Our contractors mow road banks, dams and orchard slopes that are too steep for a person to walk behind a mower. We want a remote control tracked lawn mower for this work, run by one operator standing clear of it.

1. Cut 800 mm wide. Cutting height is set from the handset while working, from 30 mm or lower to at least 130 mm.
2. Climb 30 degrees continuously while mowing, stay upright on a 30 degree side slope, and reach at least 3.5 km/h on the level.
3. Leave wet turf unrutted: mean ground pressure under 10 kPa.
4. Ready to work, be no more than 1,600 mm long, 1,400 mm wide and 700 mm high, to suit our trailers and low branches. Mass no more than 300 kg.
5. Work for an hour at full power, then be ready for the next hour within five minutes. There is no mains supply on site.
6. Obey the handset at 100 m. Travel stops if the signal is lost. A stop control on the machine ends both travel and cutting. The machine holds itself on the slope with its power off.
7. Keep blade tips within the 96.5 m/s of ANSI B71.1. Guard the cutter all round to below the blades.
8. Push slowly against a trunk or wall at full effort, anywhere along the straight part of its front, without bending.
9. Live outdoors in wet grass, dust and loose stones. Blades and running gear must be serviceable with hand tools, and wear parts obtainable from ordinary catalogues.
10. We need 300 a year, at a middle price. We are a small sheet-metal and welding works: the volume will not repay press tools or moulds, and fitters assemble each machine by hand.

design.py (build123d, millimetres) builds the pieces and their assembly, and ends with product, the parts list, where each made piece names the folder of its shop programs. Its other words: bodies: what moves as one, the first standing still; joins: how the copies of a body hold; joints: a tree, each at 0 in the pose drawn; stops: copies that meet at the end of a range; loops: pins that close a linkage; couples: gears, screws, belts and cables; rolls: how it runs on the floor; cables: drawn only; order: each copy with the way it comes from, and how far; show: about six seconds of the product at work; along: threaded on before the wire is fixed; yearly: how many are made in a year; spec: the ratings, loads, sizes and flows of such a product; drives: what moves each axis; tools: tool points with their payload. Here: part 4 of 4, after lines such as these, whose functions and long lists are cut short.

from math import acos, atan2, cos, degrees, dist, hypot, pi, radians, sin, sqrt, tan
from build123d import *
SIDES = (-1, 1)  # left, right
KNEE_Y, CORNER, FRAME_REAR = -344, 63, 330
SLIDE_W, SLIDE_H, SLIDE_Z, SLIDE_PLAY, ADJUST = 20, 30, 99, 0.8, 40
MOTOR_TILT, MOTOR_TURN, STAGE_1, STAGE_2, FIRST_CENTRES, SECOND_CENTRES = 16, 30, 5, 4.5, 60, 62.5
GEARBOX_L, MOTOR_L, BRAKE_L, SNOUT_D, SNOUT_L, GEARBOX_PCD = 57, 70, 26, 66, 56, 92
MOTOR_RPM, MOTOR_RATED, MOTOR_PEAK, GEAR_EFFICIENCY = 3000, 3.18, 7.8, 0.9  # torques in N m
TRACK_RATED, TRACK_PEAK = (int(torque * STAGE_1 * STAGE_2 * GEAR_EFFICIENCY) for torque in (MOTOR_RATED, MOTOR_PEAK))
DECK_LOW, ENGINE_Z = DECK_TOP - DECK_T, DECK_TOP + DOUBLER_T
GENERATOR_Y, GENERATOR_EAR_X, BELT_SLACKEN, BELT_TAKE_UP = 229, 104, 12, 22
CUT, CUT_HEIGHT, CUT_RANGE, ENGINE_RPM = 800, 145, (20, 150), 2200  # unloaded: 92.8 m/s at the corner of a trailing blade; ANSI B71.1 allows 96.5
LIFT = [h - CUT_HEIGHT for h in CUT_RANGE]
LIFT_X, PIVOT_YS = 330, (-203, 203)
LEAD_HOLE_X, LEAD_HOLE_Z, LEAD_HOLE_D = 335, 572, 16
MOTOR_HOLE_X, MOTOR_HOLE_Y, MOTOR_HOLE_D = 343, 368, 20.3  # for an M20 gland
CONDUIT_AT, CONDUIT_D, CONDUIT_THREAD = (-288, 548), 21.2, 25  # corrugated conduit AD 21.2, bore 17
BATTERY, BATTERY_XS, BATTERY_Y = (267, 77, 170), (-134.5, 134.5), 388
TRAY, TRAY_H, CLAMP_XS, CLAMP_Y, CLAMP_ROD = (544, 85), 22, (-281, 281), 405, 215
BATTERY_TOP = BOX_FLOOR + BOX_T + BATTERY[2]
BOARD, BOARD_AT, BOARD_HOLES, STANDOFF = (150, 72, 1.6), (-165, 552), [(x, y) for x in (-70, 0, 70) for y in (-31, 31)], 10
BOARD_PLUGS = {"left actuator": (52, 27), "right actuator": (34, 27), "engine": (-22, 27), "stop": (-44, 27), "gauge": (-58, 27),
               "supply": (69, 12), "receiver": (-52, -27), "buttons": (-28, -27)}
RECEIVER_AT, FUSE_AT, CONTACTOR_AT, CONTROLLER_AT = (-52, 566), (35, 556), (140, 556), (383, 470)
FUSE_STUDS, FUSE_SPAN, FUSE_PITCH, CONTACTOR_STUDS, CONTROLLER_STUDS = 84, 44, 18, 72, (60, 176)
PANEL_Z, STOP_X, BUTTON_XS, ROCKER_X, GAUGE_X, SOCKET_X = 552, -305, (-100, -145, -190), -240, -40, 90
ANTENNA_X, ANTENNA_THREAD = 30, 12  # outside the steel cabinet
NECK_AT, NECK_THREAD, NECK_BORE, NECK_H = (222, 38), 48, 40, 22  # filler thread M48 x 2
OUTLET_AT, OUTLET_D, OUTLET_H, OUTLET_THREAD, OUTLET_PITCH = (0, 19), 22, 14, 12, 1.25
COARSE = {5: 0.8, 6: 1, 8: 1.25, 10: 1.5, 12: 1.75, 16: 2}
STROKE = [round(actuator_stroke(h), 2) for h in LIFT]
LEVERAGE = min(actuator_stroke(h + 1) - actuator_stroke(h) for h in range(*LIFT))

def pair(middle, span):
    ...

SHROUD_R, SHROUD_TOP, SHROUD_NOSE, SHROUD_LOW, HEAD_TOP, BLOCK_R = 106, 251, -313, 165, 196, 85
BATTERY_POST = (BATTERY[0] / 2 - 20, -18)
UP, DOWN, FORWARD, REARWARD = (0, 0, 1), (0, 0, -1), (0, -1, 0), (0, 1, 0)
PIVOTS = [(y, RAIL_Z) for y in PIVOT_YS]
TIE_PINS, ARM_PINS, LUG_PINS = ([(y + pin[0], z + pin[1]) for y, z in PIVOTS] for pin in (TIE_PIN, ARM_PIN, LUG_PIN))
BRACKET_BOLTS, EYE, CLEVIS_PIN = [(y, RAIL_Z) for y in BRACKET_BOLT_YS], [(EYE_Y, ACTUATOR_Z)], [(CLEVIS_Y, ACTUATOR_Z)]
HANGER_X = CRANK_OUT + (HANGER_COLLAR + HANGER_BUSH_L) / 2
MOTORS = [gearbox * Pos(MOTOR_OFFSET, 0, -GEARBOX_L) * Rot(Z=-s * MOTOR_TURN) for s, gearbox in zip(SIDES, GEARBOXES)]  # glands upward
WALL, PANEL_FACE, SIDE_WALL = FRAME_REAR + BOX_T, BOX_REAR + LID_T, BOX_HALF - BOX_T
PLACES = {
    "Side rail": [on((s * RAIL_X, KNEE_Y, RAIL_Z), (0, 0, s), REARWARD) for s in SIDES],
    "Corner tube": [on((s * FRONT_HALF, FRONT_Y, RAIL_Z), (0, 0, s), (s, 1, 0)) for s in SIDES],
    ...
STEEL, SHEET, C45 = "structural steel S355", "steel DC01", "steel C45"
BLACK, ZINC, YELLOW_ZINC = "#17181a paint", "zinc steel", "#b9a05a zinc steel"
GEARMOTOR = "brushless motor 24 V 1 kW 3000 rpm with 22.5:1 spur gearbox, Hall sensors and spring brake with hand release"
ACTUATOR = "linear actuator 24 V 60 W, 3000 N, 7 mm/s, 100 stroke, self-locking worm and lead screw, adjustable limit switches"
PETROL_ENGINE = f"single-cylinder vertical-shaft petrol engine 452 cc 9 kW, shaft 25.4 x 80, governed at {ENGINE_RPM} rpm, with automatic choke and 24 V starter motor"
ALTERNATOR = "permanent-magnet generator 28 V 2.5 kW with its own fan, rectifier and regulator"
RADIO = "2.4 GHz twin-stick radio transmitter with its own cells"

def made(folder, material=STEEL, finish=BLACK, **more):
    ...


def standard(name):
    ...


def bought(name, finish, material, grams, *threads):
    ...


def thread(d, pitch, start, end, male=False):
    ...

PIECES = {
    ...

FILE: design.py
    "Blade bolt": standard("ISO4017 M12x30"),
    "Blade nut": bought("all-metal lock nut ISO 7042 M12, class 10", ZINC, "steel", 16, thread(12, COARSE[12], (0, 0, 0), (0, 0, 12))),
    "Tank front": made("tank_front", SHEET, BLACK),
    "Tank back": made("tank_back", SHEET, BLACK),
    "Filler neck": made("filler_neck"),
    "Fuel cap": bought("vented fuel cap M48 x 2 with roll-over valve and NBR gasket", "#2f86c8 paint", "steel", 60,
                       thread(NECK_THREAD, 2, (0, 0, 0), (0, 0, -11))),
    "Outlet boss": made("outlet_boss"),
    "Fuel tap": bought("fuel tap M12 x 1.25 with strainer and sealing washer", ZINC, "zinc", 55,
                       thread(OUTLET_THREAD, OUTLET_PITCH, (0, 0, 0), (0, 0, -12), male=True)),
    "Tank foot": made("tank_foot"),
    "Tank stay": made("tank_stay"),
    "Cabinet shell": made("cabinet_shell", SHEET, BLACK),
    "Cabinet lid": made("cabinet_lid", SHEET, BLACK),
    "Lid seal": bought("self-adhesive EPDM foam strip 10 x 6", "black rubber", "foam", 14),
    "Cabinet panel": made("cabinet_panel", SHEET, BLACK),
    "Cabinet bolt": standard("ISO4017 M10x65"),
    "Gusset bolt": standard("ISO4017 M10x30"),
    "Cabinet nut": standard("ISO7040 M10"),
    "Clinch nut": standard("CLINCH M5"),
    "Cabinet screw": standard("ISO7380 M5x10"),
    "Clinch stud": standard("STUD M5x12"),
    "Stud nut": standard("ISO7040 M5"),
    "Standoff": standard("STANDOFF M3x10"),
    "Relay board": made("relay_board", "FR4", "green plastic"),
    "Board screw": standard("ISO4762 M3x8"),
    "Lead grommet": bought("sleeve grommet 16 x 11 with a cable tie on its tail as cord grip", "black rubber", "rubber EPDM", 2),
    "Motor gland": bought("cable gland M20 x 1.5 with sealing washer, IP68", "black plastic", "PA6", 9,
                          thread(20, 1.5, (0, 0, 0), (0, 0, -9), male=True)),
    "Gland nut": bought("lock nut M20 x 1.5", "black plastic", "PA6", 2, thread(20, 1.5, (0, 0, 0), (0, 0, 4))),
    "Conduit gland": bought("conduit gland M25 x 1.5 with sealing washer, IP66", "black plastic", "PA6", 14,
                            thread(CONDUIT_THREAD, 1.5, (0, 0, 0), (0, 0, -9), male=True)),
    "Conduit nut": bought("lock nut M25 x 1.5", "black plastic", "PA6", 3, thread(CONDUIT_THREAD, 1.5, (0, 0, 0), (0, 0, 4))),
    "Battery tray": made("battery_tray", SHEET, BLACK),
    "Tray liner": bought("self-adhesive EPDM foam strip 15 x 3", "black rubber", "foam", 9),
    "Battery": bought("sealed lead-acid battery 12 V 32 Ah, 267 x 77 x 170", "black plastic", "ABS", 9600),
    "Battery clamp": made("battery_clamp"),
    "Clamp rod": standard("ROD M6x215"),
    "Clamp nut": standard("ISO7040 M6"),
    "Motor controller": bought("dual brushless motor controller 24 V 2 x 120 A with brake outputs and fan", "#cfd0c8 paint", "aluminium", 1100),
    "Contactor": bought("DC contactor 24 V 200 A", "black plastic", "PA6-GF30", 350),
    "Fuse holder": bought("fuse holder with 125 A drive, 100 A generator, 15 A board and 10 A control fuses", "black plastic", "PA6-GF30", 170),
    "Receiver": bought("2.4 GHz 7-channel receiver 5 V with failsafe", "black plastic", "ABS", 15),
    "Stop button": bought("emergency stop switch 22 mm, latching, two normally closed contacts, 24 V 10 A", "#d01c1c plastic", "PA6", 60,
                          thread(22, 1, (0, 0, 0), (0, 0, -12), male=True)),
    "Push button": bought("push button switch 22 mm, 24 V 5 A, IP65", "stainless steel", "stainless steel", 30,
                          thread(22, 1, (0, 0, 0), (0, 0, -12), male=True)),
    "Charging socket": bought("two-pole charging socket 22 mm with cap, 24 V 10 A, IP65", "black plastic", "PA6", 20,
                              thread(22, 1, (0, 0, 0), (0, 0, -12), male=True)),
    "Button nut": bought("lock nut M22 x 1", ZINC, "brass", 6, thread(22, 1, (0, 0, 0), (0, 0, 4))),
    "Antenna": bought("2.4 GHz through-hole puck antenna M12 with sealing pad and coaxial lead", "black plastic", "ASA", 25,
                      thread(ANTENNA_THREAD, 1, (0, 0, 0), (0, 0, -14), male=True)),
    "Antenna nut": bought("lock nut M12 x 1", ZINC, "brass", 4, thread(ANTENNA_THREAD, 1, (0, 0, 0), (0, 0, 4))),
    "Main switch": bought("snap-in rocker switch 24 V 10 A", "#d01c1c plastic", "PA6", 5),
    "Battery gauge": bought("snap-in battery gauge 24 V", "black plastic", "ABS", 22),
    "Warning label": bought("self-adhesive warning label 70 x 30, blades run on after stop", "#f2c318 plastic", "ABS", 1),
    "Transmitter case": bought(RADIO, "white plastic", "ABS", 400),
    "Transmitter handle": bought(RADIO, "white plastic", "ABS", 5),
    "Transmitter gimbal": bought(RADIO, "black plastic", "ABS", 25),
    "Transmitter display": bought(RADIO, "#7d8582 plastic", "glass", 10),
    "Transmitter knob": bought(RADIO, "black plastic", "ABS", 1),
    "Transmitter key": bought(RADIO, "#8fb3cf plastic", "ABS", 0.2),
    "Transmitter toggle": bought(RADIO, "chrome", "steel", 2),
}


def every(*pieces):
    return [f"{piece}-{k + 1}" for piece in pieces for k in range(len(PLACES[piece]))]


def share(part, parts, *pieces):
    """The copies of one side, corner or axle, if each piece's list falls into so many equal parts."""
    return [name for piece in pieces for n in [len(PLACES[piece]) // parts] for name in every(piece)[part * n:(part + 1) * n]]


def one(piece, k=0):
    return every(piece)[k]


def unit(name):
    return [piece for piece, entry in PIECES.items() if entry.get("bought") == name]


def spot(piece, k=0):
    return list(PLACES[piece][k].position)


def pointing(piece, k=0, sign=1):
    return [round(sign * v, 6) for v in Plane(PLACES[piece][k]).z_dir]


def hinge(name, carrier, moves, at, axis=(1, 0, 0), **more):
    return {"name": name, "type": "hinge", "on": carrier, "moves": moves, "at": at, "axis": axis, **more}


def screw(name, carrier, moves, at, axis, turns, **more):
    return hinge(name, carrier, moves, at, axis, type="screw", pitch=COARSE[12], range=[360 * n for n in turns], **more)


def slide(name, carrier, moves, at, axis, travel, **more):
    return {"name": name, "type": "slide", "on": carrier, "moves": moves, "at": at, "axis": axis, "range": travel, **more}


def joined(how, names, *others):
    return [[name, other, how] for name in names for other in others]


def put(names, way=UP, travel=100):
    return {"put": names, "from": way, "travel": travel}


def steer(names, *moves):
    """A step whose way in has corners."""
    return {"put": names, "path": moves}


def first(names):
    return {"put": names}


def fit(*pieces, part=(0, 1), sign=1, travel=90, then=None):
    """Steps that bring these copies (or one share of them) in along their own Z, those of one direction together."""
    steps = []
    for piece in pieces:
        ways = {}
        for name in share(*part, piece):
            ways.setdefault(tuple(pointing(piece, every(piece).index(name), sign)), []).append(name)
        steps += [steer(names, [travel * v for v in way], then) if then else put(names, way, travel) for way, names in ways.items()]
    return steps


def from_sides(piece):
    return [put(share(k, 2, piece), (s, 0, 0)) for k, s in enumerate(SIDES)]


def group(name, steps, way=UP, travel=100):
    return [{"group": name, "steps": steps}, put(["@" + name], way, travel)]


def bearings(kind, number):
    """Steps that press the two bearings of one axle in."""
    return [put([one(f"{kind} inner ring", k), one(f"{kind} outer ring", k)], pointing(f"{kind} inner ring", k),
                100) for k in (2 * number, 2 * number + 1)]


# The running gear and the lift, side by side. Welds are MIG, except the tank's (TIG, leak-tested) and the battery tray's (spot).
# The sleeves are welded in chamfers and dressed flush; post and gusset have no bead on the face that the cabinet covers.
# Screws in tapped holes are set with threadlocker, which is not listed as a join

bodies, joints, loops, couples, stops, drives, joins = {"frame": []}, [], [], [], [], [], []
beam_steps, gear_steps, lift_steps = [], [], []

for k, (s, side) in enumerate(zip(SIDES, ("left", "right"))):
    half = lambda *pieces: share(k, 2, *pieces)
    out, inward, beam, rail = (s, 0, 0), (-s, 0, 0), one(f"{side.title()} track beam"), one("Side rail", k)

    # Weldments
    joins += joined("weld", [one("Corner tube", k), "Rear tube-1", *every("Sleeve")[4 * k:4 * k + 4], *half("Front leg", "Actuator post")], rail)
    joins += joined("weld", half("Corner tube", "Bumper arm"),
                    "Front tube-1") + joined("weld", [one("Sleeve", 8 + k), *half("Rear leg", "Post gusset")], "Rear tube-1")
    joins += joined("weld", half("Guide bulkhead", "Thrust bulkhead", "Carrier lug", "Beam nose", "Motor plate"), beam)
    joins += joined("weld", half("Track skid"), *half("Guide bulkhead", "Thrust bulkhead"))
    joins += [[one(a, k), one(b, k), "weld"] for a,
              b in (("Front leg", "Beam nose"), ("Rear leg", "Motor plate"), ("Post gusset", "Actuator post"), ("Slide bar", "Idler housing"))]
    joins += joined("weld", half("Tie ear", "Clevis cheek"), one("Tie tube", k))
    beam_steps += group(f"{side} beam", [first([beam]), put(half("Guide bulkhead", "Thrust bulkhead"), DOWN), put(half("Track skid"), DOWN),
                                         put(half("Carrier lug")), put(half("Beam nose", "Motor plate"), inward)], out)

    # Track drive
    bodies[f"{side} sprocket"] = half("Gearbox output", "Sprocket key", "Sprocket hub", "Sprocket", "Sprocket bolt", "Hub washer", "Hub bolt")
    bodies[f"{side} layshaft"], bodies[f"{side} rotor"] = half("Gearbox layshaft"), half("Motor rotor")
    joints += [hinge(f"{side} drive", "frame", f"{side} sprocket", spot("Sprocket hub", k)),
               hinge(f"{side} layshaft", "frame", f"{side} layshaft", spot("Gearbox layshaft", k)),
               hinge(f"{side} rotor", "frame", f"{side} rotor", spot("Motor rotor", k))]
    couples += [{"follows": f"{side} layshaft", "drive": f"{side} drive", "ratio": -STAGE_2, "between": half("Gearbox layshaft", "Gearbox output"),
                 "unit": True},
                {"follows": f"{side} rotor", "drive": f"{side} layshaft", "ratio": -STAGE_1, "between": half("Motor rotor", "Gearbox layshaft"),
                 "unit": True}]
    drives.append({"joint": f"{side} drive", "by": half("Gearbox case", "Gearbox output"), "rated": TRACK_RATED, "peak": TRACK_PEAK,
                   "speed": 6 * MOTOR_RPM / (STAGE_1 * STAGE_2), "brake": True})

    # Idler: two nuts hold its slide against the thrust bulkhead. The track is tight at 0; as it wears, the slide can go 15 further forward
    bodies[f"{side} idler slide"] = half("Slide bar", "Idler housing", "Idler outer ring", "Tension rod", "Jam nut")
    bodies[f"{side} idler"] = half("Idler shaft", "Inner idler wheel", "Outer idler wheel", "Idler inner ring", "Idler washer", "Idler nut")
    bodies[f"{side} adjusting nut"], bodies[f"{side} lock nut"] = half("Adjusting nut"), half("Lock nut")
    rod, turns = spot("Tension rod", k), -ADJUST / COARSE[12]
    joints += [slide(f"{side} tension", "frame", f"{side} idler slide", rod, REARWARD, [0, ADJUST], after={f"{side} adjuster": 360 * turns},
                     holds_by=half("Adjusting nut", "Thrust bulkhead")),
               screw(f"{side} adjuster", f"{side} idler slide", f"{side} adjusting nut", rod, REARWARD, [turns, 0]),
               screw(f"{side} lock", f"{side} idler slide", f"{side} lock nut", rod, REARWARD, [0, 20], comes_out=True),
               hinge(f"{side} idler", f"{side} idler slide", f"{side} idler", spot("Idler shaft", k))]
    couples.append({"follows": f"{side} idler", "drive": f"{side} drive", "between": half("Outer idler wheel", "Sprocket"), "belt": one("Track", k)})
    stops.append({"joint": f"{side} adjuster", "at": 360 * turns, "between": half("Jam nut", "Adjusting nut")})
    joins += joined("press", half("Idler outer ring"), one("Idler housing", k)) + joined("press", half("Idler inner ring"), one("Idler shaft", k))
    gear_steps += group(f"{side} idler", [first(half("Idler housing")), put(half("Slide bar"), REARWARD), put(half("Idler shaft"), out, 150),
                                          *bearings("Idler", k),
                                         *fit("Inner idler wheel", "Outer idler wheel", "Idler washer", "Idler nut", "Tension rod", part=(k, 2)),
                                         put(half("Jam nut"), REARWARD), put(half("Adjusting nut"), REARWARD)], FORWARD, 320)
    gear_steps.append(put(half("Lock nut"), REARWARD, 40))

    # Rollers
    for j, which in enumerate(("front roller", "rear roller", "carrier roller")):
        n, name, kind = 3 * k + j, f"{side} {which}", "Road" if j < 2 else "Carrier"
        m, parts = (2 * k + j, 4) if j < 2 else (k, 2)
        shaft = one(f"{kind} axle", m)
        bodies[name] = share(n, 6, "Roller", "Roller outer ring")
        joints.append(hinge(name, "frame", name, spot("Roller", n)))
        couples.append({"follows": name, "drive": f"{side} drive", "between": [one("Roller", n), one("Sprocket", k)], "belt": one("Track", k)})
        joins += joined("press", share(n, 6, "Roller outer ring"), one("Roller", n)) + joined("press", share(n, 6, "Roller inner ring"), shaft)
        gear_steps += group(name, [first([one("Roller", n)]), put([shaft], out, 160), *bearings("Roller", n),
                                   *fit(f"{kind} spacer", part=(m, parts))], DOWN if j < 2 else UP, 60)
        gear_steps += [put(share(m, parts, f"{kind} shim"), DOWN if j < 2 else UP, 60), *fit(f"{kind} axle screw", part=(m, parts), travel=30)]

    gear_steps += [put(half(*unit(GEARMOTOR)), inward, 130), *fit("Gearbox bolt", part=(k, 2)), put(half("Sprocket key"), DOWN, 20),
                   *group(f"{side} sprocket", [first(half("Sprocket hub")), put(half("Sprocket"), out), put(half("Sprocket bolt"), out)], out),
                   put(half("Hub washer"), out), put(half("Hub bolt"), out)]

    # Lift: the actuator pushes the tie forward, which turns both cranks and raises the deck that hangs from them.
    # Its limit switches are set to the two ends of the cutting range; the post washers catch the deck at the lower end
    for j, end in enumerate(("front", "rear")):
        n, crank, hanger = 2 * k + j, f"{side} {end} crank", f"{side} {end} hanger"
        bodies[crank] = [one("Bell crank", n), one("Arm bush", n), one("Arm washer", n), one("Arm bolt", n)]
        bodies[hanger] = [one("Hanger", n)]
        joints += [hinge(crank, "frame", crank, [s * LIFT_X, *PIVOTS[j]]), hinge(hanger, crank, hanger, [s * HANGER_X, *ARM_PINS[j]])]
        loops.append({"between": [hanger, "deck"], "at": [s * HANGER_X, *LUG_PINS[j]], "axis": [1, 0, 0]})
    bodies[f"{side} tie"] = half("Tie tube", "Tie ear", "Tie bush", "Tie bolt", "Tie nut", "Clevis cheek", "Clevis bolt", "Clevis nut")
    bodies[f"{side} actuator"] = half(*[piece for piece in unit(ACTUATOR) if not piece.startswith("Actuator rod")])
    bodies[f"{side} rod"] = half("Actuator rod", "Actuator rod cap")
    joints += [hinge(f"{side} tie", f"{side} front crank", f"{side} tie", [s * LIFT_X, *TIE_PINS[0]]),
               hinge(f"{side} actuator eye", "frame", f"{side} actuator", [s * LIFT_X, *EYE[0]]),
               slide(f"{side} actuator", f"{side} actuator", f"{side} rod", [s * LIFT_X, *CLEVIS_PIN[0]], FORWARD, STROKE)]
    loops += [{"between": [f"{side} tie", f"{side} rear crank"], "at": [s * LIFT_X, *TIE_PINS[1]], "axis": [1, 0, 0]},
              {"between": [f"{side} rod", f"{side} tie"], "at": [s * LIFT_X, *CLEVIS_PIN[0]], "axis": [1, 0, 0]}]
    drives.append({"joint": "lift", "by": half("Actuator tube", "Actuator rod"), "rated": round(3000 * LEVERAGE, -1),
                   "peak": round(3500 * LEVERAGE, -1), "speed": 10, "brake": True})
    ears = half("Tie ear")
    lift_steps += group(f"{side} tie", [first(half("Tie tube")), put(ears[:2], FORWARD), put(ears[2:], REARWARD), put(half("Clevis cheek"))])
    lift_steps += group(f"{side} actuator", [first(half(*unit(ACTUATOR))), put(half("Eye bush"), inward, 20)])

# Deck, cutter and cabinet

bodies["cutter"] = every("Engine crankshaft", "Crankshaft key", "Engine pulley", "Cutter hub", "Cutter washer", "Cutter bolt", "Carrier plate",
                         "Carrier disc", "Carrier bolt", "Blade bush", "Blade bolt", "Blade nut")
bodies["generator"] = every("Generator rotor", "Generator key", "Generator pulley", "Pulley washer", "Pulley bolt")
bodies["left blade"], bodies["right blade"] = ["Blade-1"], ["Blade-2"]
bodies["deck"] = every("Deck plate", "Engine plate", "Front rim", "Rear rim", "Deck side", "Deck lug", "Front skirt", "Rear skirt", "Front band",
                       "Rear band", "Skirt screw", "Skirt nut", "Guide post", "Post foot", "Foot bolt", "Foot nut", "Post pad", "Post bolt", "Post washer",
                       "Post nut", *[piece for piece in unit(PETROL_ENGINE) if piece != "Engine crankshaft"], "Engine spacer", "Engine bolt",
                       "Generator case", "Generator bolt", "Generator washer", "Generator nut", "V belt",
                       "Belt cover", "Cover screw", "Lug bush", "Lug washer", "Lug bolt", "Lug nut washer", "Lug nut")
joints = [slide("lift", "frame", "deck", spot("Linear bushing"), UP, LIFT), hinge("cutter", "deck", "cutter", spot("Cutter hub"), UP),
          hinge("generator", "deck", "generator", spot("Generator pulley"), UP),
          *[hinge(name, "cutter", name, spot("Blade", k), UP, slack=True) for k, name in enumerate(("left blade", "right blade"))], *joints]
couples.append({"follows": "generator", "drive": "cutter", "between": ["Generator pulley-1", "Engine pulley-1"], "belt": "V belt-1"})
stops.append({"joint": "lift", "at": LIFT[0], "between": ["Post washer-1", "Linear bushing-1"]})
drives.append({"joint": "cutter", "by": ["Engine block-1", "Engine crankshaft-1"], "rated": 26, "peak": 28, "speed": 6 * ENGINE_RPM})

joins += joined("weld", every("Bumper arm"), "Bumper-1",
                "Front plate-1") + [["Front plate-1", "Bumper-1", "weld"]] + joined("weld", every("Bumper cap"), "Bumper-1")
joins += joined("weld", every("Engine plate", "Front rim", "Rear rim", "Deck side", "Deck lug"), "Deck plate-1")
joins += joined("weld", every("Tank back", "Filler neck", "Outlet boss", "Tank foot"), "Tank front-1") + joined("weld", every("Tank stay"), "Tank back-1")
joins += [[post, foot, "press"] for post, foot in zip(every("Guide post"), every("Post foot"))]
joins += joined("weld", every("Battery tray"), "Cabinet shell-1")
joins += joined("press", every("Clinch nut", "Clinch stud", "Standoff"), "Cabinet shell-1") + joined("snap", every("Lead grommet"), "Cabinet shell-1")
joins += joined("snap", every("Main switch", "Battery gauge"), "Cabinet panel-1") + [["Transmitter case-1", "Cabinet lid-1", "rests"]]
joins += [["Receiver-1", "Cabinet shell-1", "glue"], ["Lid seal-1", "Cabinet lid-1", "glue"],
          ["Tray liner-1", "Battery tray-1", "glue"], ["Warning label-1", "Cabinet panel-1", "glue"]]  # all are self-adhesive

# Order of assembly. Belt and tracks are endless, and are worked on over slackened wheels

frame_steps = [first(every("Side rail")), put(every("Corner tube", "Rear tube")), put(every("Front tube")), *fit("Sleeve", travel=50),
               put(every("Front leg", "Rear leg"), DOWN), put(every("Actuator post")),
               put(every("Post gusset")), *beam_steps, put(every("Bumper arm"), FORWARD), put(every("Bumper"), (0, -1, -0.2)),
               *fit("Front plate", "Bumper cap")]
deck_steps = [first(every("Deck plate")), put(every("Engine plate", "Deck lug")), put(every("Front rim", "Rear rim"), DOWN),
              put(every("Deck side"), DOWN),
              put(every("Front skirt"), FORWARD), put(every("Front band"), FORWARD), put(every("Rear skirt"), REARWARD),
              put(every("Rear band"), REARWARD), *fit("Skirt screw", "Skirt nut", travel=25),
              put(every("Engine spacer")), put(every(*unit(PETROL_ENGINE))), *fit("Engine bolt"),
              *[step for k, side in enumerate(("left", "right"))
                for step in group(f"{side} post", [first(share(k, 2, "Post foot")), put(share(k, 2, "Guide post"))])],
              *fit("Foot bolt"), put(every("Post pad"), DOWN), *fit("Foot nut", "Post bolt"),
              *group("generator", [first(every(*unit(ALTERNATOR))), put(every("Generator key"), (1, 0, 0), 15), put(every("Generator pulley"), DOWN),
                                   *fit("Pulley washer", "Pulley bolt")], UP, 60),
              *fit("Generator bolt", "Generator washer", "Generator nut"), put(every("Crankshaft key"), (1, 0, 0), 15),
              put(every("Engine pulley"), DOWN), {"put": every("V belt"), "in_place": "wound"},
              put(every("Belt cover"), DOWN), *fit("Cover screw"),
              *group("cutter", [first(every("Cutter hub")), put(["Carrier plate-1"], DOWN), put(every("Carrier disc", "Blade bush"), DOWN),
                                put(every("Blade"), DOWN), put(["Carrier plate-2"], DOWN),
                                *fit("Carrier bolt", "Blade bolt", "Blade nut")], DOWN), *fit("Cutter washer", "Cutter bolt")]
link_steps = [
    *[step for k, side in enumerate(("left", "right")) for step in group(f"{side} bushing",
                                                                         [first(share(k, 2, "Bushing bracket")), *fit("Linear bushing", "Bushing screw", "Bushing nut", part=(k, 2))], UP, 220)],
    *fit("Bracket bolt"), *fit("Bracket nut", travel=18, then=[0, 0, 200]), *fit("Post washer", "Post nut"), *fit("Crank bush"),
    *from_sides("Bell crank"), *fit("Crank washer", "Crank bolt"),
    *fit("Rail washer", "Crank nut", travel=30), *fit("Arm bush", "Lug bush"), *from_sides("Hanger"),
    *fit("Arm washer", "Lug washer", "Arm bolt", "Lug bolt"), *fit("Lug nut washer", "Lug nut", travel=25), *fit("Tie bush", travel=20),
    *lift_steps, *fit("Eye washer", "Tie bolt", "Eye bolt", "Clevis bolt"), *fit("Tie nut", "Eye nut", "Clevis nut", travel=20)]
cabinet_steps = [
    *group("tank", [first(every("Tank front")), put(every("Tank back"), REARWARD), *fit("Filler neck", "Outlet boss"), put(every("Tank foot"), DOWN),
                    *from_sides("Tank stay"), *fit("Fuel tap", "Fuel cap")], UP, 250),
    *group("cabinet", [first(every("Cabinet shell")), put(every("Battery tray"), UP, 300), *fit("Clinch nut", part=(0, 5), travel=10),
                       *fit("Clinch nut", part=(1, 5), travel=10),
                       steer(every("Clinch nut")[4:8], [0, -10, 0], [0, 0, 300]), put(every("Clinch nut")[8:], FORWARD, 130),
                       *fit("Clinch stud", "Standoff", "Lead grommet", sign=-1, travel=20),
                       *fit("Conduit gland", "Conduit nut", "Motor gland", "Gland nut", travel=30)], REARWARD),
    *fit("Cabinet bolt", "Gusset bolt"), *fit("Cabinet nut", part=(0, 2), travel=16, then=[0, -100, -60]),
    *fit("Cabinet nut", part=(1, 2), travel=20),
    *fit("Motor controller", "Contactor", "Fuse holder", "Receiver", "Relay board", "Board screw", travel=20),
    *fit("Stud nut", travel=50, then=[0, 120, 0]),
    steer(every("Tray liner"), [0, 0, TRAY_H], [0, 120, 0]), steer(every("Battery"), [0, 0, TRAY_H], [0, 120, 0]), put(every("Battery clamp"), UP, 110), *fit("Clamp rod", travel=290),
    *fit("Clamp nut", travel=20),
    *group("panel", [first(every("Cabinet panel")),
                     *fit("Stop button", "Push button", "Charging socket", "Main switch", "Battery gauge", "Button nut", "Antenna", "Antenna nut",
                          "Warning label")], REARWARD),
    *group("lid", [first(every("Cabinet lid")), put(every("Lid seal"), DOWN)]), *fit("Cabinet screw", travel=15)]
order = [*frame_steps, *gear_steps, *group("deck", deck_steps, DOWN, 500), *link_steps, {"put": every("Track"), "in_place": "wound"}, *cabinet_steps,
         put(every(*unit(RADIO)))]


def cable(d, finish, *points):
    """A cable along these points, its corners rounded to 3.5 diameters; a fourth entry names a body other than the frame."""
    path, through = [Vector(*p[:3]) for p in points], []
    ways = [(b - a).normalized() for a, b in zip(path, path[1:])]
    for p, at, before, after in zip(points, path, [ways[0], *ways], [*ways, ways[-1]]):
        setback = 3.5 * d * tan(radians(before.get_angle(after)) / 2)
        for point, way in [(at - before * setback, before), (at + after * setback, after)][:1 + (setback > 0.1)]:
            through.append([p[3] if len(p) > 3 else "frame", [round(v, 2) for v in point], [round(v, 4) for v in way]])
    return {"d": d, "finish": finish, "through": through}


def from_plug(name, y, up=0):
    """Straight out of one of the relay board's plugs."""
    x, z = BOARD_AT[0] - BOARD_PLUGS[name][0], BOARD_AT[1] + BOARD_PLUGS[name][1] + up
    return (x, FRAME_REAR + STANDOFF + BOARD[2], z), (x, y, z)


def to_motor(s):
    """From a floor gland, level with the top of the deck, to the gland of a track motor."""
    approach, gland = (tuple((MOTORS[s > 0] * Pos(x, 0, -MOTOR_L / 2)).position) for x in (142, 92))
    return (s * MOTOR_HOLE_X, MOTOR_HOLE_Y, approach[2]), approach, gland


def brake_lead(s):
    motor = MOTORS[s > 0]
    return cable(4, LEAD, *[tuple((motor * Pos(x, 0, z)).position) for x, z in ((86, -46), (86, -MOTOR_L - 14), (48, -MOTOR_L - 14))])


RED, LEAD, GREY = "#b02020 rubber", "black rubber", "#8a8a8a rubber"
POST_ROW, POST_Z = BATTERY_Y + BATTERY_POST[1], BATTERY_TOP + 5
PLUS_X, LINK_FROM_X, LINK_TO_X, MINUS_X = (x + s * BATTERY_POST[0] for x in BATTERY_XS for s in SIDES)
CONTROLLER_X, CONDUIT_X, CONDUIT_Z = SIDE_WALL - 44, *CONDUIT_AT
(FUSE_LEFT, _), (FUSE_RIGHT, _) = pair(FUSE_AT, FUSE_SPAN)
FUSE_Y, (BOARD_FUSE_Z, DRIVE_FUSE_Z, GENERATOR_FUSE_Z) = WALL + 30, [FUSE_AT[1] + k * FUSE_PITCH for k in (-1, 0, 1)]
TERMINALS_Y, TERMINALS_Z = GENERATOR_Y - 20, ENGINE_Z + 135

# Supply rails
#   24 V main, 84 A (220 A for seconds): two 12 V batteries in series -> 125 A fuse -> contactor -> motor controller, on 16 mm2 cable.
#   28 V charge, 90 A: generator, rectified and regulated under its own fan -> two 16 mm2 cores (7 across, 125 C insulation) in the
#     conduit -> 100 A fuse -> batteries. A mains charger plugs into the charging socket, behind the control fuse.
#   24 V board, 7 A (25 A as the lift starts): contactor -> 15 A fuse -> the relay board's XT30 plug, on 2.5 mm2 wire.
#   24 V control, 0.5 A: 10 A fuse -> main switch -> stop button -> contactor coil. The button's second contact feeds the board's coils and logic.
#     It thus cuts tracks, brakes (which close), actuators and starter, and the board's ignition relay drops and earths the magneto.
#   5 V, 0.5 A: the relay board's converter -> its microcontroller and the receiver.
# Loads and inputs
#   Track motors, 42 A each (110 A peak), with Hall sensors and brakes: one channel each of the controller, by the motor cables (6 mm2).
#   Controller's fan: inside the controller. Actuators, 2.5 A each: the board's two 30 A reversing relays, by the actuator leads.
#   Starter: from the generator's terminals on 16 mm2, back through the crankcase; its solenoid and the magneto: the board's relays,
#     by the engine lead. The engine's governor and automatic choke need no lead.
#   Receiver: a coaxial lead to the antenna, two channels to the controller, three to the board. Raise, lower and start buttons, gauge: the board.
# Conduit, engine lead and fuel hose hang free between frame and deck, in loops that pay out as the deck goes down:
#   the conduit is 550 long and needs 450 at the lowest cut, clear of the tank; the fuel hose is 330 long and needs 260.
cables = [
    cable(7, RED, (LINK_FROM_X + 8, POST_ROW, POST_Z), (LINK_TO_X - 8, POST_ROW, POST_Z)),  # battery link
    cable(7, RED, (PLUS_X + 8, POST_ROW, POST_Z), (-150, POST_ROW, POST_Z), (-110, 387, POST_Z), (FUSE_LEFT, 387, POST_Z), (FUSE_LEFT, 387, DRIVE_FUSE_Z),
          (FUSE_LEFT, FUSE_Y, DRIVE_FUSE_Z)),  # battery to fuses
    cable(7, RED, (FUSE_RIGHT + 6, 358, DRIVE_FUSE_Z), (100, 381, 556), (120, 381, 556)),  # fuse to contactor
    cable(7, RED, (160, 380, 556), (230, 380, 556), (275, 380, 536), (CONTROLLER_X, 380, 536)),  # contactor to controller
    cable(7, LEAD, (MINUS_X + 8, POST_ROW, POST_Z), (272, POST_ROW, POST_Z), (296, POST_ROW, 522), (CONTROLLER_X, POST_ROW, 522)),  # battery to controller
    cable(12, LEAD, (CONTROLLER_X, 347, 415), (280, 339.5, 415), (-MOTOR_HOLE_X, 339.5, 450), (-MOTOR_HOLE_X, 339.5, 385),
          (-MOTOR_HOLE_X, MOTOR_HOLE_Y, 350), *to_motor(-1)),
    cable(12, LEAD, (MOTOR_HOLE_X, MOTOR_HOLE_Y, 392), *to_motor(1)),
    brake_lead(-1), brake_lead(1),
    cable(CONDUIT_D, "black plastic", (CONDUIT_X, 308, CONDUIT_Z), (CONDUIT_X, 268, CONDUIT_Z), (-286, 212, 466), (-256, 30, 498, "deck"),
          (-160, 100, 415, "deck"), (-115, TERMINALS_Y, TERMINALS_Z, "deck"), (-42, TERMINALS_Y, TERMINALS_Z, "deck")),  # conduit
    cable(7, RED, (FUSE_RIGHT, FUSE_Y, GENERATOR_FUSE_Z), (FUSE_RIGHT, 388, GENERATOR_FUSE_Z), (-190, 388, GENERATOR_FUSE_Z), (-240, 390, CONDUIT_Z),
          (CONDUIT_X + 4, 390, CONDUIT_Z), (CONDUIT_X + 4, 339, CONDUIT_Z)),  # generator fuse to the conduit
    cable(7, LEAD, (MINUS_X - 8, POST_ROW, POST_Z), (200, POST_ROW, POST_Z), (200, 398, 582), (-190, 398, 582), (-240, 398, CONDUIT_Z),
          (CONDUIT_X - 4, 398, CONDUIT_Z), (CONDUIT_X - 4, 339, CONDUIT_Z)),  # its return
    cable(7, LEAD, (-32, TERMINALS_Y - 18, TERMINALS_Z, "deck"), (-32, 150, 345, "deck"), (-170, 110, 320, "deck"), (-170, 40, 316, "deck"),
          (-122, 10, 316, "deck"), (-122, -19, 316, "deck")),  # starter feed
    cable(7, LEAD, (-8, TERMINALS_Y - 18, TERMINALS_Z, "deck"), (-8, 150, TERMINALS_Z, "deck"), (0, 115, 320, "deck"), (0, BLOCK_R, 320, "deck")),  # earth strap
    cable(4, RED, (154, 381, 550), (154, 381, 526), (85, 381, 526), (FUSE_RIGHT, 381, BOARD_FUSE_Z), (FUSE_RIGHT, FUSE_Y, BOARD_FUSE_Z)),  # contactor to the board's fuse
    cable(4, RED, (FUSE_LEFT, FUSE_Y, BOARD_FUSE_Z), (FUSE_LEFT, 377, BOARD_FUSE_Z), (-205, 377, BOARD_FUSE_Z), *from_plug("supply", 377, -2.5)[::-1]),
    cable(4, LEAD, *from_plug("supply", 383, 2.5), (-200, 381, 519), (170, 381, 519), (190, 386, 519), (MINUS_X, 386, 519),
          (MINUS_X, POST_ROW + 8, POST_Z)),  # the board's return
    cable(3, RED, (35, 354, 565), (35, 406, 565), (-215, 406, 565), (ROCKER_X + 4, 406, PANEL_Z), (ROCKER_X + 4, PANEL_FACE - 17, PANEL_Z)),  # control fuse to main switch
    cable(3, RED, (ROCKER_X - 4, PANEL_FACE - 17, PANEL_Z), (ROCKER_X - 4, 408, PANEL_Z), (-265, 408, 574), (STOP_X + 6, 391, 574),
          (STOP_X + 6, 391, PANEL_Z), (STOP_X + 6, PANEL_FACE - 38, PANEL_Z)),  # to the stop button
    cable(3, RED, (STOP_X - 6, PANEL_FACE - 38, PANEL_Z), (STOP_X - 6, 391, PANEL_Z), (STOP_X - 6, 393, 528), (110, 393, 528), (132, 393, 540),
          (132, WALL + 44, 540)),  # to the contactor's coil
    cable(3, LEAD, (144, WALL + 44, 538), (144, 393, 538), (225, 393, 538), (MINUS_X - 2, POST_ROW, 530), (MINUS_X - 2, POST_ROW, POST_Z + 5)),  # coil return
    cable(3, RED, (SOCKET_X - 4, PANEL_FACE - 24, PANEL_Z), (SOCKET_X - 4, 400, PANEL_Z), (35, 400, 547), (35, 354, 547)),  # charging socket
    cable(3, LEAD, (SOCKET_X + 4, PANEL_FACE - 24, PANEL_Z), (SOCKET_X + 4, 402, PANEL_Z), (230, 402, 540), (MINUS_X + 3, POST_ROW, 530),
          (MINUS_X + 3, POST_ROW, POST_Z + 5)),  # its return
    cable(5, LEAD, *from_plug("stop", 378), (-160, 378, 586), (-270, 378, 586), (STOP_X, 378, PANEL_Z + 7),
          (STOP_X, PANEL_FACE - 38, PANEL_Z + 7)),  # to the stop button's second contact and back
    cable(4, GREY, *from_plug("gauge", 379), (GAUGE_X, 379, 558), (GAUGE_X, PANEL_FACE - 20, PANEL_Z)),
    *[cable(3, GREY, *from_plug("buttons", 385), (x, 400, PANEL_Z), (x, PANEL_FACE - 28, PANEL_Z)) for x in BUTTON_XS],
    cable(4, GREY, *from_plug("receiver", 364), (-62, 364, 562), (-62, WALL + 15, 562)),
    cable(3, GREY, (-42, WALL + 15, 570), (-42, 360, 570), (-20, 358, 592), (290, 358, 592), (290, 355, 540), (CONTROLLER_X, 355, 540)),  # receiver to controller
    cable(3, LEAD, (-34, WALL + 15, 558), (-34, 370, 558), (-10, 402, PANEL_Z), (ANTENNA_X, 408, PANEL_Z), (ANTENNA_X, PANEL_FACE - 14, PANEL_Z)),  # antenna
    cable(5, LEAD, *from_plug("left actuator", 364), (2.6 - LEAD_HOLE_X, 364, LEAD_HOLE_Z), (2.6 - LEAD_HOLE_X, 312, LEAD_HOLE_Z), (-296, 300, 590),
          (-292, 262, 575, "left actuator"), (-292, 240.2, 562, "left actuator")),
    cable(5, LEAD, *from_plug("right actuator", 366), (-160, 366, 590), (290, 366, 590), (LEAD_HOLE_X, 366, LEAD_HOLE_Z),
          (LEAD_HOLE_X, 312, LEAD_HOLE_Z), (290, 312, LEAD_HOLE_Z), (278, 250, 535), (258, 195, 540, "right actuator"),
          (285, 170, 580, "right actuator"), (305, 170, 592, "right actuator"), (305, 190, 592, "right actuator")),
    cable(5, LEAD, *from_plug("engine", 372), (-2.6 - LEAD_HOLE_X, 372, LEAD_HOLE_Z), (-2.6 - LEAD_HOLE_X, 311, LEAD_HOLE_Z), (-304, 311, 568),
          (-304, 290, 515), (-291, 200, 445), (-240, 70, 450, "deck"), (-175, 105, 398, "deck"), (-130, 170, 365, "deck"), (-90, 140, 345, "deck"),
          (-106, 90, 345, "deck"), (-106, -29, 340, "deck")),  # engine lead
    cable(9, "black rubber", (22, 269, 398), (32, 269, 398), (57, 269, 412), (100, 262, 385), (104, 250, 315), (172, 250, 315, "deck"),
          (172, 250, 400, "deck"), (172, 192, 400, "deck")),  # fuel hose
    cable(9, "black rubber", (128, 88, 397, "deck"), (128, 10, 397, "deck"), (118, -20, 326, "deck"), (118, -212, 326, "deck")),  # pump to carburettor
]

product = {
    "name": "Radio-controlled crawler mower, 800 mm cut",
    "yearly": 300,
    "pieces": PIECES,
    "bodies": bodies,
    "joins": joins,
    "joints": joints,
    "stops": stops,
    "loops": loops,
    "couples": couples,
    "drives": drives,
    "tools": [{"on": "Blade-2", "at": [CUT / 2, 0, CUT_HEIGHT], "payload_kg": 0}],
    "cables": cables,
    "order": order,
    "rolls": {"along": FORWARD, "wheels": [["left drive", "Sprocket-1"], ["right drive", "Sprocket-2"]]},
    "show": [
        {"move": {"cutter": -540, "lift": -100}, "seconds": 1.5},
        {"move": {"cutter": -1620, "roll": 700}, "seconds": 2.5, "steady": True},
        {"move": {"cutter": -2160, "lift": 0}, "seconds": 1.2},
        {"move": {"cutter": -2520, "roll": 400}, "seconds": 1},
    ],
    "spec": {
        "grams": 255000,
        "size": [1240, None, None],
        "volts": 24,
        "loads": [{"joint": f"{side} drive", "newton_metres": TRACK_PEAK} for side in ("left", "right")],
    },
}
